We sell to golf courses and grounds contractors, who have large open lawns and too few people to mow them. We need a commercial robotic lawn mower that stays on site all season.

1. Volume: 1,500 a year for five years.
2. Output: 4 hours of mowing and at least 2,400 m² on a charge, in strips at least 300 mm wide. Plan on an average draw of 170 W.
3. Cutting height: 15 to 90 mm, changed from the office.
4. Routes: planned in the office, with nothing buried in or standing on the turf. Our sites have open sky.
5. Ground: wet grass, slopes up to 30 %, and small humps, without scalping or jamming.
6. Size and mass: at most 950 long, 720 wide and 500 mm high, and 32 kg, so that it passes site gates and two people can load it.
7. Safety: IEC 60335-2-107. The cutter must stand within 2 s of a stop command or a lift. A touch from any side must be noticed. Whatever cuts should do as little harm as possible to a shoe or a ball.
8. Weather: IP55, left out in sun and rain.
9. Dock: it must use our existing one, made for 25.2 V lithium packs (29.4 V, 5 A). The mower drives in forwards over a tongue 120 mm wide and at most 180 mm high. Two strips, 80 mm apart, press upward at 183 mm above the floor, with 2.5 mm of spring.
10. Service: blades are renewed on site with one hand tool.
11. Cost: at most $1,900 ex works, with tooling written off over the five years.
12. Making: we assemble, test, machine and weld in house. Outside firms supply composites, sheet work, rubber, forgings, plastics in every usual process, castings, springs and electronics.

# The design

**What the lawn asks of speed, battery and wheels**

2,400 m² in four hours is 0.167 m² a second. With 50 mm of overlap and a tenth of the time lost in turns, a 300 mm cut needs 0.74 m/s. I take a 351 mm cut at 0.7 m/s: 0.301 × 0.7 × 0.9 × 14,400 = 2,730 m².

Four hours at 170 W is 680 Wh. A pack of 25.2 V and 29 Ah would hold 730 Wh, and miss the four hours once it has lost 7 %. To outlast a fifth of loss, with 4 W more for the wheel brakes, it must hold 174 × 4 / 0.8 = 870 Wh. I take 35 Ah, or 882 Wh, which suits the dock. Its 70 cells of 3.5 Ah, two deep and five by seven across, fill 130 × 93 × 130 mm of a case of 150 × 140 × 134 mm, and weigh about 3.4 of its 4.3 kg.

At the 32 kg limit, a 30 % slope pulls back with 90 N, and grass with about 30 N if its rolling resistance is a tenth of the weight. On wheels of 157.5 mm radius, that is 120 × 0.1575 / 2 = 9.5 N m each. A bought 42 mm brushless gearmotor, 150:1, gives 10 N m continuously and 15 N m at peak. Aslant, one wheel needs 7.9 N m for the weight (see the brake below) and 2.4 N m for the grass, 10.3 N m in all, so the gearmotor must become stronger.

**Two driven wheels behind, two casters in front**

Four driven wheels would grip better, but need two more gearmotors and driver boards. The cost limit speaks against them, and two stronger motors can carry the slope. A single caster in the middle would save a wheel, but with 35 mm of trail and 65 mm of radius it sweeps over 100 mm about its pivot, into the dock's tongue. So there are two casters, 400 mm apart.

The frame is rigid. The centre of mass lies about 140 mm ahead of the drive axle (an estimate), so on twisted ground a caster hangs and both driven wheels stay down. 54 studs on each wheel, 12.5 mm high, give grip.

Without a friction brake the mower would creep when parked on a bank. When it stands aslant on a 30 % slope, the weight ahead of the axle loads one wheel with up to 90 × √(0.5² + (140 / 566)²) = 50 N, or 7.9 N m. So each wheel motor has a spring-applied brake of 0.07 N m at its rear, which is 10.5 N m at the wheel. Two friction faces at a radius of 14 mm need only 0.07 / (2 × 0.3 × 0.014) = 8 N of spring for this. That keeps the brake to 16 mm, where 19 mm are free beside the battery, and its coil to 2 W. The coil is fed behind the drives' relay, so the brake holds whenever they are off.

Each wheel shaft runs in two 6003 bearings, 24 mm apart, with the wheel's middle 18 mm outside the outer one. With the whole 274 N on one wheel, that bearing sees 274 × 42 / 24 = 480 N, against a static rating of about 3.2 kN. The shaft bends there with 274 × 18 / 482 = 10 MPa. Across a 30 % slope, 79 N of side force at 157.5 mm adds 520 N to the bearing, and bends the shaft's hexagon, its weakest section, with 79 × 157.5 / 220 = 57 MPa.

A caster arm is one bent 10 mm rod of S355, spindle and axle in one. Down a 30 % slope, with the other caster hanging and the centre of mass about 215 mm high (an estimate), one caster carries 274 × (0.96 × 140 + 0.29 × 215) / 450 = 120 N. At 72 mm from the rod's leg this gives 88 MPa, which leaves room for threefold shocks.

**Ten light blades instead of one bar**

A steel bar of 300 × 40 × 3 mm at 2,200 rpm carries about 56 J into whatever it meets. I use ten hinged blades, 0.6 mm thick. Each weighs 2.7 g and moves at 35 m/s at its centre of mass, which is 1.7 J, and it folds back when it strikes.

They hang from five posts on two levels, 18 mm apart, under and over a die-cast carrier. A 200 W brushless motor drives the carrier directly. An aluminium skid plate idles on its own bearing below, so it can rest on turf without scouring it.

For stopping, the driver shorts the motor's windings. With 0.008 kg m² for carrier, posts and blades, 0.3 ohm and 0.085 N m/A, the time constant is 0.008 × 0.3 / 0.085² = 0.33 s. Four of these, 1.3 s, bring the disc practically to rest. With the copper 80 K warmer it takes 1.7 s.

**Moving the cutter, not the machine**

Raising the body on its wheels would lift over 20 kg and move the charging contacts off the dock's height. Instead, the cutter rides on a carriage on two 10 mm rods, over 89 mm, for cuts of 13 to 102 mm.

A 0.15 N m gearmotor turns a Tr12 × 3 screw through gears of 18 and 54 teeth. At 30 % efficiency this lifts 0.45 × 2π × 0.3 / 0.003 = 280 N. I rate it at 150 N; carriage and cutter weigh about 29 N.

The carriage only rests on the nut and can rise 20 mm, so a hump lifts the cutter and the screw never presses it into the ground. A rubber bellows closes the floor around the moving motor cup. At the lowest setting it has only 49 mm left, so the cup hangs in a bell 34 mm deep in the carriage, which gives the folds their length.

**One floating frame that feels touch and lift**

A switch strip along the front would miss the sides, and wheel current alone notices a soft touch late. So nose, rear bar and two fenders form one frame round the machine, on four mounts.

In each mount a stud swings on a preloaded spring. With 54.5 mm between pivot and frame bearing, 10 mm of float is 10.6 degrees. Three magnets over Hall sensors read the direction of a touch. When someone lifts the frame, plungers in the mounts rise 10 mm and move four more magnets.

Two ultrasonic sensors slow the mower to 0.25 m/s ahead of an obstacle. At the 32 kg limit that leaves 1.0 J. The motors' peak pull of 190 N would stop it in 5 mm, but braking leaves only (314 × 310 - 190 × 215) / 450 = 126 N on the driven wheels, too little to grip. Half that pull takes a grip of 0.56, and needs 10.5 mm, just over the float even without delay.

**A closed tub with few joints**

Folded aluminium would need many seams and separate seats for bearings and bosses. Rotomoulded shells are too loose for bearing seats. At 7,500 machines, a tub mould of perhaps $80,000 adds $11 each, so the shells are injection moulded.

The tub is PP-GF30, 3.5 mm thick, for stiffness and low price. Deck, hood, cover and bumper are ASA, which stands sunlight. This asks for 1 to 2 degrees of draft, ribs instead of thick walls, and slides for the drive pads. Eighteen screws close the deck on a foam ring.

Drive housings, motor cup and blade carrier are die-cast A380, machined only at their seats and holes. Flat plates are laser cut, so they need no tools. For cost, one mould serves all four mount caps and another all four caster wheel halves.

**Finding the way, stopping and wiring**

Cameras would need light and landmarks, which open lawns lack. A bought RTK satellite antenna sits highest, under the dome, and a modem brings routes and cutting heights.

Three equal driver boards serve wheels and cutter, and eight equal Hall boards serve touch, lift and height. The stop button and the front lift sensors open the drives' relay and free the brake line without software.

Looms run in forks along tub and deck. The cutter's leads leave in a free loop that follows its travel.

**Order of assembly and service**

The tub takes switch, contacts, casters and drive units first, then rods, carriage and lift tower, then battery and boards. Deck, mounts, hood and wheels follow. The bumper frame is built aside and lowered on to its four studs, and the balanced cutter goes on last, from below.

For new blades, the cutter is run down, and the mower is switched off and tipped up. A prop must come with each mower and hold it there, off the hands at the blades; its length and its seat on the mower still have to be worked out. Between the upper screws and the tub's floor there are then 106 mm, or 86 mm if the carriage slides up off its nut, enough for a short 3 mm key.

**Check against the brief**

The model below still lacks the changes that this text calls for; all of them hold up its release.

- Output: 351 mm of width is met, and 2,730 m² by calculation. Four hours is met with a new pack: 882 Wh, against 696 Wh with the wheel brakes. Once it has lost a fifth, 882 × 0.8 = 706 Wh leaves only 1 %, which is to be tested.
- Cutting height: met, 13 to 102 mm above the studs' tips, set through the modem. With the studs sunk in, it is about 5 mm less.
- Routes: nothing is buried or stands on the turf. Planning software and a source of RTK corrections still have to be chosen, and lines held within the 50 mm overlap are to be tested.
- Slope: missed aslant at the 32 kg limit, with 10.3 N m against 10 N m continuous; the gearmotors must be stronger. Facing down, standing still takes a grip of 90 / 164 = 0.55, to be tested on wet grass.
- Humps: 20 mm of rise up to an 82 mm cut, and 12 mm at 90; to be tested.
- Size and mass: met so far, 838 × 640 × 447 mm, plus 10 mm where the bumper is pushed, and 28.1 kg. The changes called for here have to fit within the other 3.9 kg.
- Stopping: 1.3 s cold and 1.7 s hot by calculation, to be tested. A level lift by the chassis alone is missed, since only tilt shows it. Each caster must drop on a spring when it hangs, with a sensor; both down must stop the cutter. Up a 30 % slope the two carry only 274 × (0.96 × 140 - 0.29 × 215) / 450 = 44 N, so the springs must be soft enough not to stop it there, which is to be tested.
- Touch: sensed at the nose and along the fenders, but missed where the frame is open: behind below 338 mm, beside the drive wheels below 322 mm, in front below 200 mm in the dock's gate and beside the apron, and everywhere below 125 mm. The frame must reach lower all round, with two flaps in the gate, hinged at its sides so that the dock's tongue pushes them aside and not up between strips and contacts, and with their own sensor, ignored only while docking; the disc needs a guard against hands and feet that still fit beneath; clearance over humps has to be tested. Stopping within the float from 0.25 m/s is missed with a grip of 0.56, and is to be tested. At 0.7 m/s, without warning, 32 kg carry 7.8 J, and braking then takes 7.8 / 95 = 0.082 m, far more than the float. Down a 30 % slope that grip barely holds the mower, so the driven wheels need more grip or more of the weight. And the nose needs a soft front that yields after the float, takes up the rest and leaves the ultrasonic sensors free. Its depth has to be worked out within the free 950 - 848 = 102 mm and the dock's room ahead of the strips.
- IEC 60335-2-107, blade harm and IP55: to be tested. For the sun, tub and wheels need a UV-stabilised PP, which the model doesn't name yet.
- Dock: met by the model with new tyres, with contacts 80 mm apart at 183 mm, and a gate 140 mm wide and 195 mm high. Studs worn off raise the contacts by 12.5 × 95 / 450 = 2.6 mm, over the strips' 2.5 mm, so a wear limit has to be worked out; the flaps and the longer nose have to be tried in it.
- Blades: met, one 3 mm key. The prop for the tipped mower is still missing.
- Volume: the processes suit 1,500 a year.
- Cost: not costed, nor are the 35 Ah pack and the wheel brakes; parts, work and tooling have to be added up against $1,900 before release. Two driven wheels, shared moulds and equal boards serve it.

Trade-offs: 145 mm beside the cut stays unmown along a wall. Switched off, the mower stands on braked wheels, so it has to be carried and can't be pushed. The nose is a long moulding, close to the limit of its flow length.

design.py (build123d, millimetres) builds the pieces and their assembly, and ends with product, the parts list, where each made piece names the folder of its shop programs. Its other words: bodies: what moves as one, the first standing still; joins: how the copies of a body hold; joints: a tree, each at 0 in the pose drawn; stops: copies that meet at the end of a range; loops: pins that close a linkage; couples: gears, screws, belts and cables; followers: pushed along until they touch; rolls: how it runs on the floor; springs: their two ends; cables: drawn only; order: each copy with the way it comes from, and how far; show: about six seconds of the product at work; along: threaded on before the wire is fixed; slings: cloth or cord fast to two bodies; yearly: how many are made in a year; spec: the ratings, loads, sizes and flows of such a product; drives: what moves each axis; unit: two parts of one bought reducer or screw. Part 1 of 4:

FILE: design.py
"""Robotic lawn mower. x to the right, y forward from the drive axle, z up from the stud tips."""

import functools
import math

from build123d import *


# Mouldings
WALL = 3.5  # tub, deck and wheels
SKIN = 3.0  # hood, top cover and bumper frame
RIB = 1.8  # at its tip
DRAFT = 1.0
SHUT_OFF = 3  # degrees, at edges where cavity and core close on each other
WALL_R, SKIN_R, SMALL_R = WALL / 2, SKIN / 2, 1.2  # inside corners: half the wall
BOSS_R, RIB_R = 1, 0.8  # at bosses, tees and ribs that carry load, where more would sink
PILOT = {2.9: 2.4, 3.5: 2.8, 4.2: 3.4, 4.8: 3.9, 6.3: 5.1}  # cored holes for the screws for plastics
CLEAR = {2.9: 3.4, 3.5: 4.2, 4.2: 5.0, 4.8: 5.5, 6.3: 7.0}
PRESS, LEAD_IN = 0.08, 0.6  # seats of bearings, bushes and rods
MAGNET_SEAT = 10.15  # bonded. Each magnet lies behind its Hall board, and turns its north pole to it

# Tub. Outlines are right halves
BODY_X, FRONT_X, REAR_Y, FRONT_Y = 219, 249, -172, 580
PLAN = [(BODY_X, REAR_Y), (BODY_X, 120), (FRONT_X, 240), (FRONT_X, FRONT_Y - 30), (BODY_X, FRONT_Y)]
PLAN_R = 6
RIM_Z, FLOOR_Z, KEEL_Z, SKID_Z = 232, 120, 125.5, 105
KEEL_X = (102, 116)
TUB_DRAFT = 2.0
SLOPE = 29  # y + z on the tub's 45 degree stern
BAY_Y, BAY_Z, BAY_END = 72, 140, 390  # raised floor over the cutter
SHELF_Z = 187  # floor over the casters
SKIDS = [(135, 20), (191, 20)]  # x, width
SKID_NOSE_Z, SKID_PROUD = 166, 11
KEEL_SKID_X, KEEL_SKID_W, SKID_END = 46.5, 52, 58
SEAL_W, SEAL_H, SEAL_OUT, GROOVE_W, GROOVE_H, RIM_W = 5, 4, 1.7, 5.4, 2.9, 7
RIM_SCREW_OUT, FLANGE_W, FLANGE_T, SCREW_PAD_Z = 15, 22, 4, 238
RIM_BOSS_Z = 216
CORNER_BLOCK = (190, 227, 214)  # from x, to x, underside
SWITCH_AT, SWITCH_Z, SWITCH_D = (166.5, -127), 180, 19
SWITCH_GASKET, SWITCH_PROUD = 1, 0.8  # under each switch's bezel, free and squeezed
CONTACT_AT, CONTACT_SINK = (40, 545), 1.2  # pocket of the sealing washer

# Dock plate
DOCK_W, DOCK_TOP, DOCK_PROUD, LUG_PROUD, LUG_TOP, DOCK_END = 170, 190, 5, 16, 161, -118
DOCK_SCREW, DOCK_SEAT_Z, DOCK_CUP_D, DOCK_GAP = (60, -153), 186, 18, 0.3

# Deck, hood and top cover
DECK_Z, TOWER_Z, HOOD_Z, SEAM_Z, COVER_Z, HEIGHT = 286, 362, 386.5, 387.5, 420, 447
DECK_DRAFT = 1.5
TOWER_PLAN = [(122, -108), (216, 6), (216, 357), (146, 428)]
HOOD_PLAN = [(122, -88), (197, 3), (197, 350), (138, 410)]
HOOD_SCREWS = [(0, -97), (0, 419), *((x, y) for y in (22, 180, 338) for x in (-205.5, 205.5))]
GASKET_GAP = 1.4
COVER_SCREWS = [(-105, -45), (105, -45), (-150, 170), (150, 170), (-110, 360), (110, 360)]
CORNER_RIBS_X, CORNER_RIBS_Y, CORNER_RIB_Z = (191, 197, 203, 209), (-163, -156, -149), 265
FLANGE_NOTCHES = (121, 159)
DOME_Y, DOME_D, DOME_EDGE_Z, DOME_SCREW_R = 100, 159, 426.5, 69
ANTENNA_D, ANTENNA_H, ANTENNA_Z, ANTENNA_SCREW_R, ANTENNA_SEAL = 90, 24.4, 409, 28, 66
PAD_Y, PAD_D, PAD_Z, BOSS_Z = -62, 31, 414, 427.5
BUTTON_Y, BUTTON_W, BUTTON_L, BUTTON_Z, BUTTON_STROKE, BUTTON_PIN_X = 250, 158, 76, 431.5, 5, 52
GROMMET_AT = (0, -30)
VENT_AT = (-70, 480)
DECK_LOOM, DECK_FORKS = (203.5, 342), (90, 290)  # x and top of the leads that hang in the deck's tower
FRONT_LOOM, FRONT_FORK, SONAR_GROMMET_Y = (110, 260), 445, 550  # the same under its front

# Bumper frame
BAR_Y, NOSE_Y = -203, 633
BAR_Z, BAR_MID_Z, BAR_END_Z, BAR_TOP_Z = 338, 363, 377, 387
FENDER_Z, FENDER_LOW_Z, FENDER_IN_X, SKIRT_X, SKIRT_Z, ARCH_Z = 413, 326, 228, 320, 125, 322
NOSE_Z, APRON_X, WING_Z = 382, 245, 200
OVAL_AT, OVAL_W, OVAL_H, OVAL_SUNK = (185, 357.5), 70, 20, 1.0
HANDLE_SCREWS, HANDLE_Y, HANDLE_Z = (-90, -60, 0, 60, 90), -181, 340
PLATE_T = 3  # handle plate
CORNER_Z, CORNER_TOP, STUD_HOLE, ACCESS_Z = 348, 353, 20, 373  # corner plates
PLATE_OUTLINE = [(-36, -43), (42, -43), (42, 40), (101, 40), (101, 66), (74, 110), (58, 110), (-26, 8)]  # from the mount: outward, and toward the cutter
PLATE_END_SCREWS, PLATE_FENDER_SCREWS = [(-25, -33), (25, -33), (25, 53)], [(92, 53), (65, 53), (65, 100)]  # two triangles, so that neither joint hinges
REAR_SLOT, REAR_SLOT_L, FRONT_SLOT, FRONT_SLOT_L = 75, 75, 47, 82  # for the plates, in a fender's inner wall: middle from the mount, and length
TIE_RIB_Z = CORNER_TOP + 1  # edge of the lengthwise ribs at the plates' bosses
BUMP_SENSORS, BUMP_Z = [(-150, 462), (150, 462), (0, 500)], 290
SONAR_Z, SONAR_D, SONAR_L = 286, 18, 22
NOSE_BROW = (NOSE_Y - 6, 300)
TONGUE_W, TONGUE_Z = 140, 195  # gate in the apron for the dock's tongue, whose sprung strips wipe under the contacts

# Bumper mounts
MOUNTS = [(-177, -128), (177, -128), (-196, 527), (196, 527)]
CAP_FLANGE_D, CAP_FLANGE_H, CAP_D, CAP_H, CAP_SCREW_R, CAP_NECK_D = 85, 12, 62, 40, 36.5, 42
WELL_D, WELL_DEPTH, PLUNGER_D, FOOT_H, FOOT_FLATS, FOOT_GATE = 30, 34, 16, 3, 26, 14
FLOAT, FLOAT_UP = 10, 10
# A collision magnet stands one float off its sensor, so the field tells the way: the outer two read y and yaw, the middle one x
BUMP_MAGNETS = [(x, y + FLOAT) if x else (FLOAT, y) for x, y in BUMP_SENSORS]
COIL_Z, COIL_H, COIL_D, COIL_WIRE, COIL_FREE = 8, 27, 18, 3, 29  # bending spring, from the deck; 85 N of preload
PIN_BALL, PIN_D, PIN_THREAD, PIN_RUN_OUT, PIN_SOCKET, TURRET_D, TURRET_Z = 8, 4.5, 10, 1.2, (3, 2.5), 33, 49
BALL_Z, BALL_D, BALL_W, BALL_BORE, STUD_D = 362, 13, 8, 8, 12
FRAME_BEARING_PITCH, FRAME_BEARING_FOOT = 31, 6.5
RETURN_D, RETURN_WIRE, RETURN_FREE = 25, 1.4, 45

# Drive wheels
AXLE_Z, TRACK, TYRE_W, TREAD_R, TYRE_T = 157.5, 566, 64, 145, 6
STUDS, STUD_ROW, STUD_ROOT, STUD_TIP = 18, 25, 12, 5.5
WHEEL_RIBS, WHEEL_SCREW_R, WHEEL_SEAT = 9, 100, 76

# Drive units, along the axle from the tub's pad
PAD_X = 231
HOUSING_W, HOUSING_LOW, HOUSING_HIGH, HOUSING_T, HOUSING_L, HOUSING_D = 108, -37, 61.5, 10, 50, 42
HOUSING_SCREWS = [(-42, 50.5), (42, 50.5), (-42, -10.5), (42, -10.5)]
PORT_D, PORT_SINK = 60, 1.2
GEARMOTOR_D, GEARMOTOR_L, GEARMOTOR_FLANGE, GEARMOTOR_PCD, GEARMOTOR_PILOT, GEARMOTOR_HEX = 42, 153, 58, 50, 26, 10  # the last 16 of its length are the brake
AXLE_BEARING = (17, 35, 10)  # 6003
AXLE_SEATS, CIRCLIP_D, CIRCLIP_T = (5, 29), 37, 1.5
HOUSING_SEAT, HOUSING_TAP = AXLE_BEARING[1] + 0.02, 8.5  # H7: the outer rings stand still, and slide in; blind, so that no water follows the threads
SHAFT_HEX, SHAFT_HEX_AT, SHAFT_END = 13, 53, 73
WHEEL_HUB_FLATS, WHEEL_HUB_BORE, WHEEL_HUB_END, WHEEL_HUB_GROOVE = 32, SHAFT_HEX + 0.05, SHAFT_END + 0.2, (28, 60.5, 65.5)

# Casters
CASTER_X, CASTER_Y, TRAIL, CASTER_W = 200, 485, 35, 76
CASTER_D = 130
ARM_D, ARM_BEND, ARM_OUT, ARM_Z = 10, 15, 72, 148
CASTER_BEARING = (10, 26, 8)  # 6000
COLLAR_D, COLLAR_H, COLLAR_FLANGE, SPACER_L, SWIVEL_Z = 14, 6, (16, 1), 20, 192
SWIVEL_TUBE_D, SWIVEL_RIM = 31.5, 6  # carries a cap
ARM_REACH, ARM_THREAD = 37.5, 15  # past the middle of each bearing pair
CASTER_RIM_R, CASTER_GROOVES, CASTER_SCREW_R = 55, 12, 40

# Cutter
CUTTER_Y, CUT_D, POSTS, POST_R = 255, 351, 5, 138.5
BLADE_Z, BLADE_T, BLADE_W = (94, 112), 0.6, 18
CARRIER_D, CARRIER_Z, HUB_Z, HUB_TOP, HUB_D, HUB_SCREW_R = 286, 97.5, 110, 116, 70, 26
POST_D, POST_SHANK, POST_SEAT_Z = 10, 8, 106.5
BLADE_HEAD, BLADE_SHOULDER, BLADE_THREAD = (10, 2.2), (6, 0.9), 7  # shoulder screws
SPACER_D, SKID_PLATE_D, SKID_PLATE_Z, SKID_PLATE_T = 78, 254, 87.3, 1.5
SKID_BEARING, SKID_BEARING_Z = (20, 32, 7), SKID_PLATE_Z + SKID_PLATE_T  # 6804
CUP_D, CUP_Z, MOTOR_Z, MOTOR_D, MOTOR_L, MOTOR_PCD, MOTOR_SHAFT = 80, 119, 131, 63, 80, 48, 10

# Cutting height
HEIGHTS = (13, 102)
LIFT_DOWN, LIFT_UP = BLADE_Z[0] - HEIGHTS[0], HEIGHTS[1] - BLADE_Z[0]
CARRIAGE_Z, CARRIAGE_H, CUP_FLANGE_D, CUP_SCREW_R = 262, 62, 112, 50
BELL_BORE, BELL_DEPTH, BELL_WALL = 122, 34, 2.5  # in the carriage: the cup hangs from its roof, and the bellows folds into it
CUP_TOP = CARRIAGE_Z + BELL_DEPTH
RING_T, CUP_SCREW_Z = 5, CUP_TOP + 6.2  # the screws end flush with the ring, against which the top fold lies
ROD_AT, ROD_D, ROD_SEAT = (48, 180), 10, 25
SCREW_Y, LEAD, NUT_SCREW_X, NUT_FLANGE = 175, 3, 17, 5
YIELD = 20  # the carriage only rests on the nut, and rises so far over a hump
MODULE, TEETH, GEAR_W = 1, (18, 54), 8
LIFT_MOTOR_Y, LIFT_MOTOR_L = SCREW_Y - MODULE * sum(TEETH) / 2, 62
LIFT_TOP = CARRIAGE_Z + CARRIAGE_H + LIFT_UP
LIFT_X, LIFT_Y, LIFT_FOOT_Z, LIFT_BEAM = 78, (107, 205), 156, 20
LIFT_SCREWS = [(-88, 126), (88, 126), (-88, 181), (88, 181)]
COLLAR_BORE, COLLAR_TOP = 86, 154  # in the tub's floor
HOME_AT = (-48, 150)

# Battery and boards
BATTERY, BATTERY_Y, BATTERY_Z = (150, 140, 134), -8, 132
STRAP_T, STRAP_FOOT_Z, STRAP_SCREWS = 2, 200, [(-94, -58), (94, -58), (-94, 42), (94, 42)]
STRAP_Z = BATTERY_Z + BATTERY[2] + 3.5
BOARD_T, BOARD_Z = 1.6, 152
MAIN_BOARD, MAIN_HOLES = (170, 124), [(-64, -56), (64, -56), (-64, 56), (64, 56), (0, -56), (0, 56)]
DRIVER_BOARD, DRIVER_HOLES = (92, 72), [(-41.5, -31.5), (41.5, -31.5), (-41.5, 31.5), (41.5, 31.5)]
DRIVERS_AT = [(-152, 130), (152, 130), (152, 235)]
HALL_BOARD, HALL_PITCH, HALL_STAND = (38, 22), 29, 9
MODEM_AT, MODEM_PITCH = (-152, 235), 74
LOOM_X, LOOM_Z, LOOM_FORKS, LOOM_PITCH = -205, 202, (182, 300, 375), 3.2  # the charging leads lie stacked in forks


# Shapes that many pieces share


def tan(degrees):
    return math.tan(math.radians(degrees))


def polar(r, degrees):
    return r * math.cos(math.radians(degrees)), r * math.sin(math.radians(degrees))


def ring_of(r, count, start=0):
    return [polar(r, start + 360 * k / count) for k in range(count)]


def both(half):
    """A right half and its mirror image, counter-clockwise."""
    return [*half, *((-p[0], *p[1:]) for p in reversed(half))]


def oblong(w, l, x=0, y=0):
    return [(x + w / 2, y - l / 2), (x + w / 2, y + l / 2), (x - w / 2, y + l / 2), (x - w / 2, y - l / 2)]


def grown(points, by):
    """A counter-clockwise outline moved outward."""
    out = []
    for a, b, c in zip([points[-1], *points], points, [*points[1:], points[0]]):
        m, n = (Vector(q[1] - p[1], p[0] - q[0]).normalized() for p, q in ((a, b), (b, c)))
        shift = (m + n) * (by / (1 + m.dot(n)))
        out.append((b[0] + shift.X, b[1] + shift.Y))
    return out


def outline(points, r=0.0, by=0.0, on=Plane.XY):
    """The sketch inside these corners, grown by "by". Outside corners take the radius r; a third number gives a corner its own."""
    spots, runs = [Vector(p) for p in grown(points, by)] if by else [Vector(p[0], p[1]) for p in points], []
    for p, a, b, c in zip(points, [spots[-1], *spots], spots, [*spots[1:], spots[0]]):
        u, v = (b - a).normalized(), (c - b).normalized()
        turn = u.cross(v).Z
        radius = p[2] if len(p) > 2 else r * (turn > 0)
        if radius:
            radius, half = radius + math.copysign(1, turn) * by, math.acos(u.dot(v)) / 2
            back = radius * math.tan(half)
            runs.append((b - u * back, b + (v - u).normalized() * radius * (1 / math.cos(half) - 1), b + v * back))
        else:
            runs.append((b,))
    edges = []
    for run, after in zip(runs, [*runs[1:], runs[0]]):
        edges += [Edge.make_three_point_arc(*run)] if len(run) > 1 else []
        edges += [Edge.make_line(run[-1], after[0])] if (run[-1] - after[0]).length > 1e-6 else []
    return on.from_local_coords(Face(Wire(edges)))


def section(points, r=0.0):
    """A sketch of (radius, z) corners, to revolve about z."""
    return outline(points, r, on=Plane.XZ)


def prism(points, z0, z1, draft=DRAFT, r=0.0, by=0.0, on=Plane.XY):
    """The outline at z0, drawn in by the draft on its way to z1."""
    ends = ((z0, by), (z1, by - abs(z1 - z0) * tan(draft)))
    body = Solid.make_loft([outline(points, r, grow, on.offset(z)).outer_wire() for z, grow in ends], ruled=True)
    return Solid(Shell([Face(f.outer_wire()) if f.geom_type == GeomType.BSPLINE else f for f in body.faces()]))


def rounded(solid, axis, end, r):
    """The solid with the edges of its first (0) or last (-1) face along an axis rounded."""
    return solid.fillet(r, solid.faces().sort_by(axis)[end].edges())


def inside_corners(shape, *levels):
    """The sharp inside edges of a shape; with levels, only those within 1 of these heights."""
    first, corners = {}, ShapeList()
    for face in shape.faces():
        for edge in face.edges():
            other, at = first.setdefault(edge, face), edge @ 0.5
            if other is not face and (not levels or any(abs(at.Z - z) < 1 and abs((edge @ 0).Z - z) < 1 for z in levels)):
                n, m = face.normal_at(at), other.normal_at(at)
                corners += [edge] if n.get_angle(m) > 30 and n.cross(edge % 0.5).dot(m) > 0 else []
    return corners


def blended(solids, r, *levels):
    """Solids joined, with the inside corners between them rounded."""
    body = solids[0].fuse(*solids[1:]).solid()
    return body.fillet(r, inside_corners(body, *levels))


def boss(at, floor, tip, d, r, draft=DRAFT):
    """A round boss that rises out of a floor with a fillet of radius r, to its tip of diameter d."""
    h, root = abs(tip - floor), d / 2 + abs(tip - floor) * tan(draft)
    body = Solid.revolve(section([(0, -1), (root + r + 0.1, -1), (root + r + 0.1, 0), (root, 0, r), (d / 2, h), (0, h)]), 360, Axis.Z)
    return Plane((*at, floor), z_dir=(0, 0, tip - floor)).from_local_coords(body)


def peg(at, z0, z1, d, draft=DRAFT, on=Plane.XY, r=0.0):
    """A round boss or core pin from its root at z0 to its tip of diameter d at z1, which r rounds."""
    root = Plane(on.from_local_coords((*at, z0)), x_dir=on.x_dir, z_dir=on.z_dir * math.copysign(1, z1 - z0))
    length = abs(z1 - z0)
    body = Solid.make_cone(d / 2 + length * tan(draft), d / 2, length, root) if draft else Solid.make_cylinder(d / 2, length, root)
    return rounded(body, Axis(root.origin, root.z_dir), -1, r) if r else body


def bore(at, z0, z1, d, on=Plane.XY):
    return peg(at, z0, z1, d, 0, on)


def fit(at, mouth, floor, d):
    """A seat with a lead-in."""
    return bore(at, mouth, floor, d).fuse(peg(at, mouth, mouth + math.copysign(LEAD_IN, floor - mouth), d, 30))


def pilot(at, mouth, floor, screw):
    """The cored hole of a screw for plastics."""
    return peg(at, mouth, floor, PILOT[screw] - abs(floor - mouth) * tan(0.5), 0.5)


def block(x0, x1, y0, y1, z0, z1):
    return Solid.make_box(abs(x1 - x0), abs(y1 - y0), abs(z1 - z0), Plane((min(x0, x1), min(y0, y1), min(z0, z1))))


def rib(a, b, z0, z1, tip=RIB, draft=0.5, z_end=None, on=Plane.XY):
    """A rib from a to b, with its root at z0 and its tip at z1; with z_end it slopes to that height at b."""
    along = (Vector(b) - Vector(a)).normalized()
    root = tip / 2 + abs(z1 - z0) * tan(draft)
    side = Vector(along.Y, -along.X) * root
    body = prism([tuple(p)[:2] for p in (Vector(a) + side, Vector(b) + side, Vector(b) - side, Vector(a) - side)], z0, z1, draft)
    if z_end is not None:
        up = (Vector(*b, z_end) - Vector(*a, z1)).cross(side)
        body = body.split(Plane((*a, z1), z_dir=up * math.copysign(1, up.Z * (z1 - z0))), Keep.BOTTOM)
    return on.from_local_coords(body)


def facets(faces, wall=0.0, r=0.0, mirrored=True):
    """A convex body. Each face is three corners, and is moved in by the wall; edges are rounded by r."""
    faces = [[Vector(p) for p in face] for face in faces]
    faces += [[Vector(-p.X, p.Y, p.Z) for p in face] for face in faces] * mirrored
    middle = sum((p for face in faces for p in face), Vector()) / (3 * len(faces))
    body, done = Solid.make_box(2000, 2000, 2000, Plane((-1000, -800, -700))), []
    for a, b, c in faces:
        out = (b - a).cross(c - a).normalized()
        out *= math.copysign(1, out.dot(a - middle))
        if all((out - other).length > 1e-6 for other in done):
            body = body.split(Plane(a - out * (wall + r), z_dir=out), Keep.BOTTOM)
            done.append(out)
    return body.offset_3d([], r) if r else body


def across(a, b, x=100):
    """A face that runs across the machine through two (y, z) corners."""
    return (0, *a), (x, *a), (0, *b)


def along(a, b, y=0):
    """A face that runs along the machine through two (x, z) corners."""
    return (a[0], y, a[1]), (a[0], y + 50, a[1]), (b[0], y, b[1])


def hexagon(flats, z0, z1):
    return Solid.extrude(outline(ring_of(flats / math.sqrt(3), 6), on=Plane.XY.offset(z0)), (0, 0, z1 - z0))


def axle_plane(side):
    """The drive unit's own frame: z outward along the axle, y up."""
    return Plane((side * PAD_X, 0, AXLE_Z), x_dir=(0, side, 0), z_dir=(side, 0, 0))


def on_plate(mount, spots):
    """Places on a mount's corner plate."""
    return [(mount[0] + math.copysign(1, mount[0]) * u, mount[1] - math.copysign(1, mount[1]) * v) for u, v in spots]


def pair(at):
    return [(-at[0], at[1]), at]


def shifted(at, spots):
    return [(at[0] + x, at[1] + y) for x, y in spots]


def rim_screws():
    """Each screw of the rim, and the outward direction there."""
    (x0, y0), (x1, y1) = PLAN[1:3]
    slant = Vector(y1 - y0, x0 - x1).normalized()
    half = [((141, REAR_Y), (0, -1)), ((BODY_X, -85), (1, 0)), ((BODY_X, 85), (1, 0)), ((x0 + 0.5 * (x1 - x0), (y0 + y1) / 2), (slant.X, slant.Y)),
            ((FRONT_X, 300), (1, 0)), ((FRONT_X, 415), (1, 0)), ((FRONT_X, 530), (1, 0)), ((190, FRONT_Y), (0, 1)), ((65, FRONT_Y), (0, 1))]
    return [((s * (x + u * RIM_SCREW_OUT), y + v * RIM_SCREW_OUT), (s * u, v)) for (x, y), (u, v) in half for s in (-1, 1)]


FRAME_BEARING_SCREWS = pair((FRAME_BEARING_PITCH / 2, 0))
HALL_HOLES = [(-HALL_PITCH / 2, 0), (HALL_PITCH / 2, 0)]
HOME_HOLES = [(y, x) for x, y in HALL_HOLES]
SONAR_GROMMETS = pair((FRONT_LOOM[0], SONAR_GROMMET_Y))


# Chassis


@functools.cache
def tub_well(inset):
    """The deep part of the tub, from the stern to the casters."""
    top, lean = RIM_Z + 20, tan(TUB_DRAFT)
    knee = (SLOPE - REAR_Y - RIM_Z * lean) / (1 - lean)
    side = [(REAR_Y - 20 * lean, top), (SLOPE - knee, knee, 20), (SLOPE - FLOOR_Z + 10, FLOOR_Z - 10), (BAY_Y - 10, FLOOR_Z - 10), (BAY_Y + 5, BAY_Z, 5), (BAY_END, BAY_Z, 8), (BAY_END + 6, top)]
    front = both([(KEEL_X[0], KEEL_Z), (KEEL_X[1], FLOOR_Z), (BODY_X - (RIM_Z - FLOOR_Z) * lean, FLOOR_Z), (BODY_X + 20 * lean, top)])
    body = Solid.extrude(outline(side, by=-inset, on=Plane.YZ.offset(-300)), (600, 0, 0)) & Solid.extrude(outline(front, by=-inset, on=Plane.XZ.offset(300)), (0, 800, 0))
    body = body.solid()
    sides, step = body.faces().sort_by(Axis.X), body.edges().filter_by_position(Axis.Y, BAY_Y - 10, BAY_Y).filter_by_position(Axis.Z, SKID_Z, KEEL_Z + inset + 1)
    crease = body.edges().filter_by(lambda e: inset and abs(e.center().Y + e.center().Z - SLOPE) < 2 * inset and e.bounding_box().max.Z < KEEL_Z + inset + 1)  # stern to floor, inside
    return body.fillet(PLAN_R - inset, [*step, *crease, *(e for face in (sides[0], sides[-1]) for e in face.edges() if e.bounding_box().min.Z < top - inset - 1)])


def tub_shelf(inset):
    """The shallow front, over the casters."""
    (x0, y0), (x1, y1) = PLAN[1:3]
    plan = both([(x0 - (x1 - x0) / 3, y0 - (y1 - y0) / 3), *PLAN[2:]])
    return rounded(prism(plan, RIM_Z + 10, SHELF_Z + inset, TUB_DRAFT, PLAN_R + 2, 10 * tan(TUB_DRAFT) - inset), Axis.Z, 0, 5 - inset)


def skid(x, w, nose, proud, inset):
    """A hollow runner under the stern and the floor; nose is the y where it starts."""
    faces = [along((w / 2, 150), (w / 2 - 1.5, SKID_Z), -50), across((nose - 1, 175), (nose, 130), 5), across((SLOPE - proud - 150, 150), (SLOPE - proud - SKID_Z, SKID_Z), 5),
             across((-50, SKID_Z), (40, SKID_Z), 5), across((SKID_END, KEEL_Z), (SKID_END - 12, SKID_Z), 5), across((-130, 180), (40, 180), 5)]
    return facets(faces, inset, WALL_R if inset else 3).moved(Pos(x, 0, 0))


def switch_recess(by):
    """The hollow in the stern that holds the power switch."""
    back = SLOPE - FLOOR_Z
    faces = [along((25.5, SWITCH_Z), (30, FLOOR_Z), -140), across((-170, SWITCH_Z), (back - 10, SWITCH_Z), 5), across((back - 10, SWITCH_Z), (back + 2, FLOOR_Z), 5),
             across((-200, 90), (-200, SWITCH_Z), 5), across((-200, 90), (back, 90), 5)]
    return facets(faces, -by, 6 + by).moved(Pos(SWITCH_AT[0], 0, 0))


def dock_pockets(by):
    """Hollows for the dock plate's screw cups"""
    return [peg(at, LUG_TOP, DOCK_SEAT_Z + 2.5 + by, DOCK_CUP_D + 1 + 2 * by, r=SKIN_R + by / 2) for at in pair(DOCK_SCREW)]


def tub_skids(inset):
    noses = [(s * x, w, SLOPE - SKID_NOSE_Z if s < 0 else SLOPE - FLOOR_Z + 8, SKID_PROUD) for x, w in SKIDS for s in (-1, 1)]
    return [skid(*n, inset) for n in noses + [(s * KEEL_SKID_X, KEEL_SKID_W, DOCK_END + 1.5, LUG_PROUD - 3) for s in (-1, 1)]]


@functools.cache
def tub_room():
    well = blended([tub_well(WALL), *tub_skids(WALL)], WALL)
    return blended([well, tub_shelf(WALL)], WALL_R, SHELF_Z + WALL).cut(switch_recess(WALL), *dock_pockets(WALL))


def drive_pad(side):
    """Port ring and screw bosses that carry a drive housing, and their ribs; the tub's slides form them."""
    on, root = axle_plane(side), BODY_X - PAD_X - 5
    x, top, ledge = HOUSING_W / 2 - 2, HOUSING_HIGH - 2, HOUSING_SCREWS[2][1] - 6
    ribs = [((-x, top), (x, top)), *(((s * x, ledge - 16), (s * x, top + 0.5)) for s in (-1, 1)), *(((s * 27, ledge), (s * (x + 0.5), ledge)) for s in (-1, 1)),
            *(((s * 20, 24), (s * 42, 50.5)) for s in (-1, 1)), ((0, 31), (0, top))]
    return [peg((0, 0), root, -PORT_SINK, PORT_D + 2 * WALL, on=on), *(peg(at, root, 0, 12.5, on=on) for at in HOUSING_SCREWS)], [rib(a, b, root, -PORT_SINK - 0.6, 2, on=on) for a, b in ribs]


def board_bosses():
    return [at for middle in DRIVERS_AT for at in shifted(middle, DRIVER_HOLES)] + shifted(MODEM_AT, [(-MODEM_PITCH / 2, 0), (MODEM_PITCH / 2, 0)])


def tub_rim():
    """Rim, its screw bosses and the two corner blocks."""
    plan, (x0, x1, low) = both(PLAN), CORNER_BLOCK
    cove = blended([prism(plan, RIM_Z - 5, RIM_Z - 7, 74, PLAN_R, RIM_W - 1), prism(plan, RIM_Z - 5, RIM_Z - 12, 10, PLAN_R, 0.3)], WALL_R)
    solids = [prism(plan, RIM_Z, RIM_Z - 5, 3, PLAN_R, RIM_W), cove]
    for (x, y), (u, v) in rim_screws():
        solids += [peg((x, y), RIM_Z, RIM_BOSS_Z, 8.5), rib((x, y), (x - u * (RIM_SCREW_OUT + 2), y - v * (RIM_SCREW_OUT + 2)), RIM_Z, RIM_BOSS_Z + 2, 2.4)]
    for x in (-(x0 + x1) / 2, (x0 + x1) / 2):
        solids.append(prism(oblong(x1 - x0, 17, x, REAR_Y - 7.5), RIM_Z, low, 2, 3).cut(rounded(prism(oblong(x1 - x0 - 6, 17, x, REAR_Y - 4.5), low, RIM_Z - 3.5, 1, 2), Axis.Z, -1, SKIN_R)))
    return solids


def tub_fittings():
    """What stands on the tub's floors, and the holes in it"""
    cutter, bay, shelf, keel, rod_top = (0, CUTTER_Y), BAY_Z + 2, SHELF_Z + 2, KEEL_Z + 2, CARRIAGE_Z - LIFT_DOWN
    seat, reach = SPACER_L / 2, SPACER_L / 2 + CASTER_BEARING[2]
    on_bay, on_shelf, on_keel = BAY_Z + WALL, SHELF_Z + WALL, KEEL_Z + WALL
    solids, holes = [boss(cutter, on_bay, COLLAR_TOP, COLLAR_BORE + 6.5, SKIN_R)], [peg(cutter, BAY_Z, COLLAR_TOP, COLLAR_BORE)]
    for at in pair((CASTER_X, CASTER_Y)):  # swivel tubes
        solids += [boss(at, floor, SWIVEL_Z + end, SWIVEL_TUBE_D, BOSS_R, 0.5) for floor, end in ((SHELF_Z, -reach), (on_shelf, reach + SWIVEL_RIM))]
        solids += [rib(*shifted(at, [polar(14, a), polar(40, a)]), shelf - 1, SWIVEL_Z + reach - 2, 2, z_end=shelf + 3) for a in range(30, 360, 60)]
        holes += [*(fit(at, SWIVEL_Z + s * reach, SWIVEL_Z + s * seat, CASTER_BEARING[1] - PRESS) for s in (-1, 1)), peg(at, SWIVEL_Z + seat, SWIVEL_Z - seat, 23.4, 0.5)]
        holes.append(peg(at, SWIVEL_Z + reach + SWIVEL_RIM, SWIVEL_Z + reach, 27.2))
    for at in pair(ROD_AT):  # sockets of the guide rods
        solids += [boss(at, on_bay, rod_top, ROD_D + 6.5, SKIN_R, 0.5), *(rib(*shifted(at, [polar(7, a), polar(18, a)]), bay, rod_top - 3, 2, z_end=bay + 3) for a in (0, 180, 270))]
        holes += [fit(at, rod_top, rod_top - ROD_SEAT, ROD_D - PRESS), peg(at, BAY_Z, rod_top - ROD_SEAT - 3, ROD_D, r=SKIN_R)]
    solids.append(boss((0, SCREW_Y), on_bay, COLLAR_TOP, 16, SKIN_R))
    holes.append(fit((0, SCREW_Y), COLLAR_TOP, BAY_Z + WALL, 10 - PRESS))
    solids += [boss(at, on_bay, LIFT_FOOT_Z, 8.5, BOSS_R) for at in LIFT_SCREWS] + [boss(at, on_bay, BOARD_Z, 6, BOSS_R) for at in board_bosses()]
    holes += [pilot(at, LIFT_FOOT_Z, BAY_Z + 2.5, 4.2) for at in LIFT_SCREWS] + [pilot(at, BOARD_Z, BAY_Z + 3, 2.9) for at in board_bosses()]
    w, l = BATTERY[0] / 2 + 1.8, BATTERY[1] / 2 + 1.8
    for x, y in STRAP_SCREWS:  # posts and guides of the battery
        side = math.copysign(w, x)
        solids += [boss((x, y), on_keel, STRAP_FOOT_Z, 10.5, BOSS_R, 0.75), rib((side, y - 12), (side, y + 12), keel, BATTERY_Z + 22, 2), rib((side, y), (x, y), keel, BATTERY_Z + 20, 2)]
        holes += [pilot((x, y), STRAP_FOOT_Z, STRAP_FOOT_Z - 13, 4.2), peg((x, y), KEEL_Z, STRAP_FOOT_Z - 15.5, 5.5, 0.75, r=SMALL_R)]
    solids += [rib((x, BATTERY_Y - l), (x, BATTERY_Y + l), keel, BATTERY_Z, 2.4) for x in (-12, 12)] + [rib((x, BATTERY_Y - l + 8), (x, BATTERY_Y + l - 8), keel, BATTERY_Z, 2.4) for x in (4.5 - w, w - 4.5)]
    solids += [rib((-16, BATTERY_Y + s * l), (16, BATTERY_Y + s * l), keel, BATTERY_Z + 22, 2) for s in (-1, 1)]
    solids += [rib((x, BATTERY_Y + s * l), (x, BATTERY_Y + s * (l + 12)), keel, BATTERY_Z + 21, 2, z_end=foot) & tub_well(WALL / 2) for x in (-8, 8) for s, foot in ((-1, keel + 4), (1, bay + 4))]
    solids += [rib((LOOM_X + 5.5, y), (LOOM_X - 9.5, y), bay + 1, LOOM_Z + 8, 1.4) for y in LOOM_FORKS]
    holes += [prism(oblong(3.1, 10, LOOM_X, y), LOOM_Z - 1.6, LOOM_Z + 9, -0.5) for y in LOOM_FORKS]
    solids += [rib((-BODY_X + 5, y), (BODY_X - 5, y), bay + 1, bay + 9, 2) for y in (325, 358)] + [rib((x, 290), (x, BAY_END - 2), bay + 1, bay + 8, 2) for x in (-150, -70, 70, 150)]
    solids += [rib((x, BAY_END + 8), (x, FRONT_Y - 3), shelf, shelf + 10, 2) for x in (-140, -80, 0, 80, 140)] + [rib((-150, y), (150, y), shelf, shelf + 9, 2) for y in (440, 505)]
    for at in pair(DOCK_SCREW):
        solids.append(boss(at, DOCK_SEAT_Z + 2.5 + WALL, DOCK_SEAT_Z + 19.5, 8.5, BOSS_R))
        holes.append(pilot(at, DOCK_SEAT_Z, DOCK_SEAT_Z + 17, 4.2))
    return solids, holes


@functools.cache
def make_tub():
    plan, (fittings, holes) = both(PLAN), tub_fittings()
    groove = prism(plan, RIM_Z, RIM_Z - GROOVE_H, 2, PLAN_R, SEAL_OUT + GROOVE_W / 2).cut(prism(plan, RIM_Z, RIM_Z - GROOVE_H, -2, PLAN_R, SEAL_OUT - GROOVE_W / 2))
    (left, left_ribs), (right, right_ribs) = drive_pad(-1), drive_pad(1)
    holes += [pilot(at, RIM_Z, RIM_BOSS_Z + 2, 4.2) for at, _ in rim_screws()]
    holes += [bore(SWITCH_AT, SWITCH_Z, SWITCH_Z + WALL, SWITCH_D + 0.3), *(hole for at in pair(CONTACT_AT) for hole in (bore(at, SHELF_Z, SHELF_Z + WALL, 6.4), bore(at, SHELF_Z, SHELF_Z + CONTACT_SINK, 14)))]
    for on in map(axle_plane, (-1, 1)):
        holes += [peg((0, 0), 0, -24, PORT_D, 0.5, on), *(hole for at in HOUSING_SCREWS for hole in (bore(at, 0, -10, 6, on), peg(at, -10, BODY_X - PAD_X - 1 - (RIM_Z - AXLE_Z - at[1]) * tan(TUB_DRAFT), 5.8, on=on, r=SKIN_R)))]
    with BuildPart() as tub:
        add(blended([blended([tub_well(0), *tub_skids(0), tub_shelf(0)], WALL_R), *left, *right], SKIN_R))
        split(bisect_by=Plane.XY.offset(RIM_Z - 3), keep=Keep.BOTTOM)
        add([*tub_rim(), *left_ribs, *right_ribs], clean=False)
        add([switch_recess(0), *dock_pockets(0), tub_room(), rounded(groove, Axis.Z, 0, 1)], mode=Mode.SUBTRACT, clean=False)
        fillet(inside_corners(tub.part).filter_by(lambda edge: math.dist(tuple(edge.center())[:2], SWITCH_AT) < 55 and edge.center().Z < SWITCH_Z + WALL + 1), WALL_R)
        add(fittings, clean=False)
        add(holes, mode=Mode.SUBTRACT)
    return tub.part


def make_rim_seal():
    """Closed-cell foam in the tub's groove, squeezed by 28 % with about 0.25 N a millimetre"""
    with BuildPart() as seal:
        extrude(outline(both(PLAN), PLAN_R, SEAL_OUT + SEAL_W / 2), SEAL_H, dir=(0, 0, 1))
        extrude(outline(both(PLAN), PLAN_R, SEAL_OUT - SEAL_W / 2), SEAL_H, dir=(0, 0, 1), mode=Mode.SUBTRACT)
    return seal.part


def stern(proud):
    """The tub's sloping face, moved out; z points into the tub."""
    return Plane((0, SLOPE - proud - LUG_TOP, LUG_TOP), x_dir=(1, 0, 0), z_dir=(0, 1, 1))


def dock_lugs(inset):
    """Two hollow lugs that lead on to the keel's skids."""
    w, nose, face = KEEL_SKID_W / 2 + 0.5, SLOPE - DOCK_PROUD - LUG_TOP, SLOPE - LUG_PROUD
    faces = [along((w, LUG_TOP), (w - 0.7, 130), -150), across((nose, LUG_TOP), (nose + 0.5, 150), 10), across((face - 150, 150), (face - 130, 130), 10),
             across((-105, 110), (-104, 180), 10), across((-140, 180), (-110, 180), 10)]
    return [facets(faces, inset, SKIN_R if inset else 3).moved(Pos(s * KEEL_SKID_X, 0, 0)) for s in (-1, 1)]


DOCK_FRONT = Plane((0, DOCK_END - 1, SLOPE - DOCK_GAP - DOCK_END + 1), z_dir=(0, 1, -tan(SHUT_OFF)))  # the lugs' open end, z outward


def make_dock_plate():
    rear = SLOPE - DOCK_GAP - DOCK_TOP
    plan = prism(oblong(DOCK_W, DOCK_END - rear, 0, (DOCK_END + rear) / 2), DOCK_TOP, SKID_Z, DRAFT, 4)
    with BuildPart() as plate:
        add(blended([plan.split(stern(DOCK_PROUD), Keep.TOP), *(lug & plan for lug in dock_lugs(0))], SMALL_R))
        add(dock_lugs(SKIN), mode=Mode.SUBTRACT)
        split(bisect_by=stern(DOCK_GAP), keep=Keep.BOTTOM)
        split(bisect_by=DOCK_FRONT, keep=Keep.BOTTOM)
        add([(peg(at, LUG_TOP, DOCK_SEAT_Z + 2.5, DOCK_CUP_D, r=SKIN_R) & plan).split(stern(DOCK_PROUD / 2), Keep.TOP) for at in pair(DOCK_SCREW)])
        add([cut for at in pair(DOCK_SCREW) for cut in (peg(at, LUG_TOP + 5, DOCK_SEAT_Z, 12.6), bore(at, DOCK_SEAT_Z, DOCK_TOP, CLEAR[4.2]))], mode=Mode.SUBTRACT)
    return plate.part


def deck_body(inset):
    skirt = rounded(prism(both(PLAN), RIM_Z, DECK_Z - inset, DECK_DRAFT, PLAN_R + 1, -inset), Axis.Z, -1, WALL_R if inset else 3)
    tower = prism(both(TOWER_PLAN), DECK_Z - 10, TOWER_Z - GASKET_GAP - inset, DECK_DRAFT, 10, 10 * tan(DECK_DRAFT) - inset)
    return [skirt, rounded(tower, Axis.Z, -1, WALL_R if inset else 2)]


@functools.cache
def make_deck():
    under, ledge, floor = DECK_Z - 2, TOWER_Z - GASKET_GAP, DECK_Z - WELL_DEPTH
    with BuildPart() as deck:
        add(blended([*deck_body(0), prism(both(PLAN), RIM_Z, RIM_Z + FLANGE_T, 3, PLAN_R, FLANGE_W)], SKIN_R))
        add([peg(at, RIM_Z + 2, SCREW_PAD_Z, 10, 5) for at, _ in rim_screws()])
        add([rib((s * x, REAR_Y + 2), (s * x, REAR_Y - 12), RIM_Z + 2, CORNER_RIB_Z, 2.2) for x in CORNER_RIBS_X for s in (-1, 1)])
        add([rib((s * (BODY_X - 2), y), (s * (BODY_X + 13), y), RIM_Z + 2, CORNER_RIB_Z, 2.2) for y in CORNER_RIBS_Y for s in (-1, 1)])
        add([*deck_body(WALL), prism(both(PLAN), RIM_Z, RIM_Z + 3, 45, PLAN_R + 1, -1.2)], mode=Mode.SUBTRACT)
        add([peg((s * x, REAR_Y - FLANGE_W), RIM_Z + FLANGE_T, RIM_Z, 8, 3) for x in FLANGE_NOTCHES for s in (-1, 1)], mode=Mode.SUBTRACT)
        # Opening and screw bosses under the hood
        add(prism(both(HOOD_PLAN), ledge - WALL - 1, ledge, 3, 8, -2), mode=Mode.SUBTRACT)
        add([solid for at in HOOD_SCREWS for solid in (peg(at, ledge - 1, TOWER_Z, 7, 3), peg(at, ledge - 1, TOWER_Z - 15, 7, 0.5))])
        add([pilot(at, TOWER_Z, TOWER_Z - 13, 3.5) for at in HOOD_SCREWS], mode=Mode.SUBTRACT)
        # Wells of the plungers, and bosses for the mounts and the Hall boards
        for at in MOUNTS:
            screws, stands = shifted(at, ring_of(CAP_SCREW_R, 4)), shifted(at, HALL_HOLES)
            add([boss(at, DECK_Z - WALL, floor - 2.5, WELL_D + 5.5, SKIN_R, 0.5), *(boss(s, DECK_Z - WALL, DECK_Z - 13, 7, BOSS_R) for s in screws), *(peg(s, floor - 1, floor - 2.5 - HALL_STAND, 5.8) for s in stands)])
            well = peg(at, DECK_Z, floor, WELL_D, 0.5) & prism(oblong(FOOT_FLATS + 0.6, 2 * WELL_D, *at), floor, DECK_Z, -0.5)
            add([well, *(pilot(s, DECK_Z, DECK_Z - 11, 3.5) for s in screws), *(pilot(s, floor - 2.5 - HALL_STAND, floor - 2.3, 2.9) for s in stands)], mode=Mode.SUBTRACT)
        stands = [at for sensor in BUMP_SENSORS for at in shifted(sensor, HALL_HOLES)]
        add([boss(at, DECK_Z - WALL, DECK_Z - WALL - HALL_STAND, 5.8, BOSS_R) for at in stands])
        add([pilot(at, DECK_Z - WALL - HALL_STAND, DECK_Z - WALL + 0.2, 2.9) for at in stands], mode=Mode.SUBTRACT)
        add([rib((x, TOWER_PLAN[3][1] - 1), (x, FRONT_Y - 3), under, under - 12) for x in (-125, -40, 40, 125)] + [rib((x, REAR_Y + 3), (x, TOWER_PLAN[0][1] + 1), under, under - 10) for x in (-110, 110)])
        add([*(bore(at, DECK_Z - WALL, DECK_Z, 12.3) for at in (VENT_AT, *SONAR_GROMMETS)), *(bore(at, RIM_Z, SCREW_PAD_Z, CLEAR[4.2]) for at, _ in rim_screws())], mode=Mode.SUBTRACT)
        # Forks in which the front sensors' leads are tied on their way to the opening
        for (x, top), ys, root, reach in ((DECK_LOOM, DECK_FORKS, ledge - 1, 9), (FRONT_LOOM, [FRONT_FORK], under, 15)):
            add([rib((s * (x - 5.5), y), (s * (x + reach), y), root, top - 14, 2.5) for s in (-1, 1) for y in ys])
            add([prism(oblong(3.1, 6, s * x, y), top + 1.6, top - 15, -0.5) for s in (-1, 1) for y in ys], mode=Mode.SUBTRACT)
    return deck.part


GASKET_PLAN, GASKET_EDGES = [(x, y + more) for (x, y), more in zip(HOOD_PLAN, (-0.5, 0, 0, 0.5))], (4.8, -1.5)


def make_hood_gasket():
    """2 mm of closed-cell foam between deck and hood; the eight screw bosses round its edge locate it"""
    outer, inner = (outline(both(GASKET_PLAN), 8, by) for by in GASKET_EDGES)
    with BuildPart() as gasket:
        extrude(outer, 2, dir=(0, 0, 1))
        extrude(inner, 2, dir=(0, 0, 1), mode=Mode.SUBTRACT)
    return gasket.part


def hood_body(inset):
    shell = rounded(prism(both(HOOD_PLAN), HOOD_Z - inset, TOWER_Z, -5, 8, -inset * (1 - tan(5))), Axis.Z, -1, SKIN_R if inset else 1)
    mast = peg((0, DOME_Y), HOOD_Z - 5, ANTENNA_Z - inset, ANTENNA_D - 6 - 2 * inset, 5)
    return blended([shell, rounded(mast, Axis.Z, -1, SKIN_R if inset else 2)], SKIN_R + inset)


@functools.cache
def make_hood():
    """Closes the deck's tower, and carries antenna, stop switch and top cover."""
    under, pins = HOOD_Z - 2, pair((BUTTON_PIN_X, BUTTON_Y))
    with BuildPart() as hood:
        add(blended([hood_body(0), prism(both(TOWER_PLAN), TOWER_Z, TOWER_Z + 2.5, 3, 10, -2.5)], SKIN_R))
        add([peg(at, under, SEAM_Z, 12, 5) for at in COVER_SCREWS] + [boss(at, HOOD_Z, COVER_Z - 4, 8.2, BOSS_R, 0.5) for at in pins])
        add([hood_body(SKIN), *(peg(at, HOOD_Z - SKIN, COVER_Z - 6, 4, 0.5) for at in pins)], mode=Mode.SUBTRACT)
        x = HOOD_PLAN[1][0] - 1
        add([rib((-x, y), (x, y), under, under - 11) for y in (25, 195, 305)] + [rib((s * 90, HOOD_PLAN[0][1] + 1), (s * 90, HOOD_PLAN[3][1] - 1), under, under - 10) for s in (-1, 1)])
        holes = [(at, CLEAR[3.5]) for at in HOOD_SCREWS] + [(at, CLEAR[4.2]) for at in COVER_SCREWS] + [(at, 4.5) for at in shifted((0, DOME_Y), ring_of(ANTENNA_SCREW_R, 3, 90))]
        add([bore(at, TOWER_Z, ANTENNA_Z, d) for at, d in holes + [((0, DOME_Y), 16), ((0, BUTTON_Y), 16.3), (GROMMET_AT, 12.3)]], mode=Mode.SUBTRACT)
        groove = bore((0, DOME_Y), ANTENNA_Z - 1.5, ANTENNA_Z, ANTENNA_SEAL + 5.4).cut(bore((0, DOME_Y), ANTENNA_Z - 1.5, ANTENNA_Z, ANTENNA_SEAL))
        add([groove, *(bore(at, SEAM_Z - 0.8, SEAM_Z, 7.6) for at in COVER_SCREWS)], mode=Mode.SUBTRACT)  # O-rings
    return hood.part

@functools.cache
def cover_body(inset):
    (x0, y0), (x1, y1), (_, y2), (x3, y3) = HOOD_PLAN
    crease, shoulder, flat = 401, (183, 405), 160
    faces = [across((y0, SEAM_Z), (y0 + 3, crease)), across((y0 + 3, crease), (y0 + 23, 411)), across((y0 + 23, 411), (-10, COVER_Z)), across((0, COVER_Z), (300, COVER_Z)),
             ((x0, y0, SEAM_Z), (x1, y1, SEAM_Z), (x0, y0 + 3, crease)), ((x0, y0 + 3, crease), (shoulder[0], -10, shoulder[1]), (flat, 22, COVER_Z)),
             along((x1, SEAM_Z), shoulder, 100), along(shoulder, (flat, COVER_Z), 100),
             ((x1, y2, SEAM_Z), (x3, y3, SEAM_Z), (x3, y3 - 5, crease)), ((x3, y3 - 5, crease), (shoulder[0], y2 + 7, shoulder[1]), (flat, y2 - 25, COVER_Z)),
             across((y3, SEAM_Z), (y3 - 5, crease)), across((y3 - 5, crease), (y2 - 20, COVER_Z)), across((0, SEAM_Z - 12), (300, SEAM_Z - 12))]
    boss = [along((23.5, 403), (17, BOSS_Z), PAD_Y), across((PAD_Y + 3, 403), (PAD_Y + 6, BOSS_Z), 5), across((PAD_Y + 6, BOSS_Z), (PAD_Y + 30, BOSS_Z), 5),
            across((PAD_Y + 30, BOSS_Z), (PAD_Y + 62, 416), 5), across((PAD_Y + 66, 395), (PAD_Y + 64, 416), 5), across((PAD_Y, 395), (PAD_Y + 60, 395), 5)]
    niche = peg((0, PAD_Y + 1), BOSS_Z + 5, PAD_Z - inset - 0.5, 19 + 2 * inset, 2)
    pad = rounded(peg((0, PAD_Y - 2), 397, PAD_Z - inset, PAD_D - 3 - 2 * inset, 5), Axis.Z, -1, 5 - inset)
    return facets(faces, inset, SKIN_R if inset else 2).fuse(facets(boss, inset, SKIN_R if inset else 2).cut(niche), pad)


def button_plan():
    w, l, cut = BUTTON_W / 2, BUTTON_L / 2, 14
    return both([(w - cut, -l), (w, cut - l), (w, l - cut), (w - cut, l)])


@functools.cache
def make_top_cover():
    with BuildPart() as cover:
        add(cover_body(0))
        add(cover_body(SKIN), mode=Mode.SUBTRACT)
        split(bisect_by=Plane.XY.offset(SEAM_Z), keep=Keep.TOP)
        add([peg(at, COVER_Z, SEAM_Z, 9.2, 0.5) & cover_body(SKIN / 2) for at in COVER_SCREWS])
        add([pilot(at, SEAM_Z, COVER_Z, 4.2) & cover_body(SKIN) for at in COVER_SCREWS], mode=Mode.SUBTRACT)
        add([rib((-190, y), (190, y), COVER_Z, COVER_Z - 13, 1.5) & cover_body(SKIN / 2) for y in (12, 192, 312)])
        add(peg((0, DOME_Y), COVER_Z - SKIN, COVER_Z, ANTENNA_D + 24, 3), mode=Mode.SUBTRACT)
        add([bore(at, COVER_Z - SKIN, COVER_Z, CLEAR[2.9]) for at in shifted((0, DOME_Y), ring_of(DOME_SCREW_R, 4, 45))], mode=Mode.SUBTRACT)
        opening = shifted((0, BUTTON_Y), button_plan())
        add([prism(opening, COVER_Z - SKIN, COVER_Z, 3, 4, 0.6), prism(opening, COVER_Z - SKIN, COVER_Z - 2, 45, 4, 1.4)], mode=Mode.SUBTRACT)
    return cover.part


def dome_body(inset):
    r = DOME_D / 2 - inset
    with BuildPart() as body:
        with BuildSketch(Plane.XZ):
            with BuildLine():
                edge, top = (r - 0.4, DOME_EDGE_Z - inset * 0.9), (0, HEIGHT - inset)
                Polyline(top, (0, COVER_Z), (r, COVER_Z), edge)
                TangentArc(top, edge, tangent=(1, 0))
            make_face()
        revolve(axis=Axis.Z)
    return body.part


def make_antenna_dome():
    screws = ring_of(DOME_SCREW_R, 4, 45)
    with BuildPart() as dome:
        add(dome_body(0))
        add(dome_body(2.5), mode=Mode.SUBTRACT)
        add([peg(at, HEIGHT, COVER_Z, 6, 0.5) & dome_body(1) for at in screws])
        add([pilot(at, COVER_Z, COVER_Z + 8.5, 2.9) for at in screws], mode=Mode.SUBTRACT)
    return dome.part


def make_stop_button():
    """Loose on two pins of the hood, so that it rocks and does not jam when it is hit at one end; its flange stops under the top cover."""
    stop, low = COVER_Z - SKIN, HOOD_Z + BUTTON_STROKE
    with BuildPart() as button:
        add(blended([rounded(prism(button_plan(), stop - 2.5, BUTTON_Z, 1.5, 4), Axis.Z, -1, 2), prism(button_plan(), stop - 2.5, stop, 0, 4, 4)], SMALL_R))
        add(rounded(prism(button_plan(), stop - 2.5, BUTTON_Z - 2.5, 1.5, 4, -2.5), Axis.Z, -1, SMALL_R), mode=Mode.SUBTRACT)
        for at in pair((BUTTON_PIN_X, 0)):
            add(boss(at, BUTTON_Z - 2.5, low, 13, 0.4, 0.5))
            add(peg(at, low, BUTTON_Z - 2.5, 9.3, 0.5), mode=Mode.SUBTRACT)
        add([rib((-BUTTON_PIN_X + 12, 0), (BUTTON_PIN_X - 12, 0), BUTTON_Z - 1, stop, 1.4), boss((0, 0), BUTTON_Z - 2.5, HOOD_Z + 18, 9, BOSS_R, 0.5)])  # presses the switch
        add(peg((0, 0), HOOD_Z + 18, BUTTON_Z - 2.5, 5, 0.5), mode=Mode.SUBTRACT)
    return button.part


# Bumper frame


FENDER_Y, FENDER_GAP = (-100, 502), 0.4  # its ends, and the seam round it
FENDER_INSIDE = along((FENDER_IN_X, FENDER_LOW_Z), (232, 387))
FENDER_REAR = (240, FENDER_Y[0], FENDER_LOW_Z), (300, FENDER_Y[0], FENDER_LOW_Z), (297, FENDER_Y[0] + 14, 389)
FENDER_FRONT = (240, FENDER_Y[1], FENDER_LOW_Z), (297, FENDER_Y[1], FENDER_LOW_Z), (280, FENDER_Y[1] - 3, 386)


@functools.cache
def fender_body(inset):
    """The right fender, drawn down past the skirt's edge all round."""
    top, shoulder, (rear, front) = FENDER_Z, (307, 399), FENDER_Y
    faces = [along((SKIRT_X, SKIRT_Z), shoulder, 200), along(shoulder, (297, top)), along((260, top), (297, top)),
             along((251, 411), (260, top)), along((243, 404), (251, 411)), along((232, 387), (243, 404)), FENDER_INSIDE,
             FENDER_REAR, ((240, rear + 14, 389), (297, rear + 14, 389), (297, -40, top)),
             ((301, rear, FENDER_LOW_Z), (297, rear + 14, 389), (310.5, rear + 30, FENDER_LOW_Z)),
             ((260, 130, top), (297, 130, top), (297, 470, 394)), ((297, 130, top), (297, 470, 394), (shoulder[0], 130, shoulder[1] - 1)),
             ((260, 470, 394), (297, 470, 394), (280, front - 3, 386)), FENDER_FRONT,
             ((311, 470, ARCH_Z), (296, front, ARCH_Z), (SKIRT_X, 480, SKIRT_Z)), ((240, 0, 100), (300, 0, 100), (300, 400, 100))]
    return facets(faces, inset, SKIN_R if inset > 0 else 0 if inset else 2.5, mirrored=False)


def fender_cuts():
    """What opens the fender's walls: toward the deck, over the wheel, and for the corner plates."""
    arch = [(-250, 90), (205, 90), (185, 225, 30), (110, ARCH_Z, 30), (-250, ARCH_Z)]
    inner = [(150, 90), (298.5, 90), (297.5, FENDER_LOW_Z), (150, FENDER_LOW_Z)]
    slots = [oblong(40, REAR_SLOT_L, FENDER_IN_X - 4, MOUNTS[1][1] + REAR_SLOT), oblong(46, FRONT_SLOT_L, FENDER_IN_X - 4, MOUNTS[3][1] - FRONT_SLOT)]
    return [Solid.extrude(outline(arch, on=Plane.YZ.offset(150)), (200, 0, 0)), Solid.extrude(outline(inner, on=Plane.XZ.offset(250)), (0, 900, 0)),
            *(prism(slot, 300, CORNER_TOP + 0.5) for slot in slots)]


def plate_bosses(spots, body):
    """Bosses that hang from a roof to a corner plate, and their holes."""
    return [peg(at, FENDER_Z, CORNER_TOP, 9.6, 0.5) & body(SKIN / 2) for at in spots], [peg(at, CORNER_TOP, FENDER_Z, PILOT[4.8] - 0.9, 0.5) & body(SKIN) for at in spots]


def end_bosses(mounts, body):
    """The same for bar or nose, tied to its walls by lengthwise ribs, and a sleeve over each mount, through which its screw is reached"""
    screws = [at for mount in mounts for at in on_plate(mount, PLATE_END_SCREWS)]
    bosses, holes = plate_bosses(screws, body)
    ribs = [rib((x, BAR_Y - 1), (x, NOSE_Y), FENDER_Z, TIE_RIB_Z) & body(SKIN / 2) for x in sorted({x for x, _ in screws})]
    return ribs + bosses + [peg(at, FENDER_Z, ACCESS_Z, 16.6) & body(SKIN / 2) for at in mounts], holes + [peg(at, FENDER_Z, ACCESS_Z, 13) for at in mounts]


@functools.cache
def make_right_fender():
    screws = [at for mount in MOUNTS[1::2] for at in on_plate(mount, PLATE_FENDER_SCREWS)]
    bosses, holes = plate_bosses(screws, fender_body)
    with BuildPart() as fender:
        add(fender_body(0))
        add([fender_body(SKIN), *fender_cuts(), block(200, 340, -200, 600, 80, SKIRT_Z)], mode=Mode.SUBTRACT)
        add([rib((FENDER_IN_X, y), (SKIRT_X, y), FENDER_Z, CORNER_TOP + 9, 1.4) & fender_body(SKIN / 2) for y in sorted({20, 130, 240, 350, *(y for _, y in screws)})] + bosses)
        add([rib(*on_plate(mount, PLATE_FENDER_SCREWS[1:]), FENDER_Z, TIE_RIB_Z, 1.3) & fender_body(SKIN / 2) for mount in MOUNTS[1::2]])  # lengthwise, from boss to boss
        add(holes, mode=Mode.SUBTRACT)
    return fender.part


def make_left_fender():
    with BuildPart() as fender:
        add(make_right_fender())
        mirror(about=Plane.YZ, mode=Mode.REPLACE)
    return fender.part


def fender_rooms():
    """Both fenders with a seam's gap round them."""
    room = fender_body(-FENDER_GAP)
    return [room, room.mirror(Plane.YZ)]


@functools.cache
def bar_body(inset):
    face = lambda z: BAR_Y + (z - BAR_Z) * tan(2)
    knee, brow, wing = (241, face(354), 354), (224, face(BAR_END_Z), BAR_END_Z), (292, -100, 347)
    faces = [across((BAR_Y, BAR_Z), brow[1:]), ((241.5, BAR_Y, BAR_Z), knee, wing), (brow, knee, wing), across(brow[1:], (-100, BAR_TOP_Z)), across((-100, BAR_TOP_Z), (-50, BAR_TOP_Z)),
             along((293, 320), (291, 360), -90), across((10, 320), (6.5, 380)), across((-200, 305), (0, 305))]
    saddle = both([(108, BAR_MID_Z, 20), (108 + 44 * 3, BAR_MID_Z + 14 * 3)])
    bay = both([(95, -160, 20), (270, 52)])
    sharp = inset and inset + SKIN_R  # the inside is grown back from here, which rounds its edges
    cuts = [Solid.extrude(outline(saddle, by=sharp, on=Plane.XZ.offset(250)), (0, 400, 0)), prism(bay, 300, 400, -2, by=sharp - 2.2)]
    body = facets(faces, sharp, 0 if inset else 2.5).cut(*cuts).solid()
    return body.offset_3d([], SKIN_R) if inset else body


def bar_underside():
    return Solid.extrude(outline(both([(326, 280), (326, BAR_Z - 15), (241, BAR_Z)]), on=Plane.XZ.offset(250)), (0, 400, 0))


def oval_plan():
    w, h = OVAL_W / 2 + 2, OVAL_H / 2
    return both([(w - 13, -h, 8), (w, 0, 6), (w - 13, h, 8)])


def oval_plane(side):
    """On the bar's rear face, z outward."""
    return Plane((side * OVAL_AT[0], BAR_Y + (OVAL_AT[1] - BAR_Z) * tan(2), OVAL_AT[1]), x_dir=(1, 0, 0), z_dir=(0, -1, tan(2)))
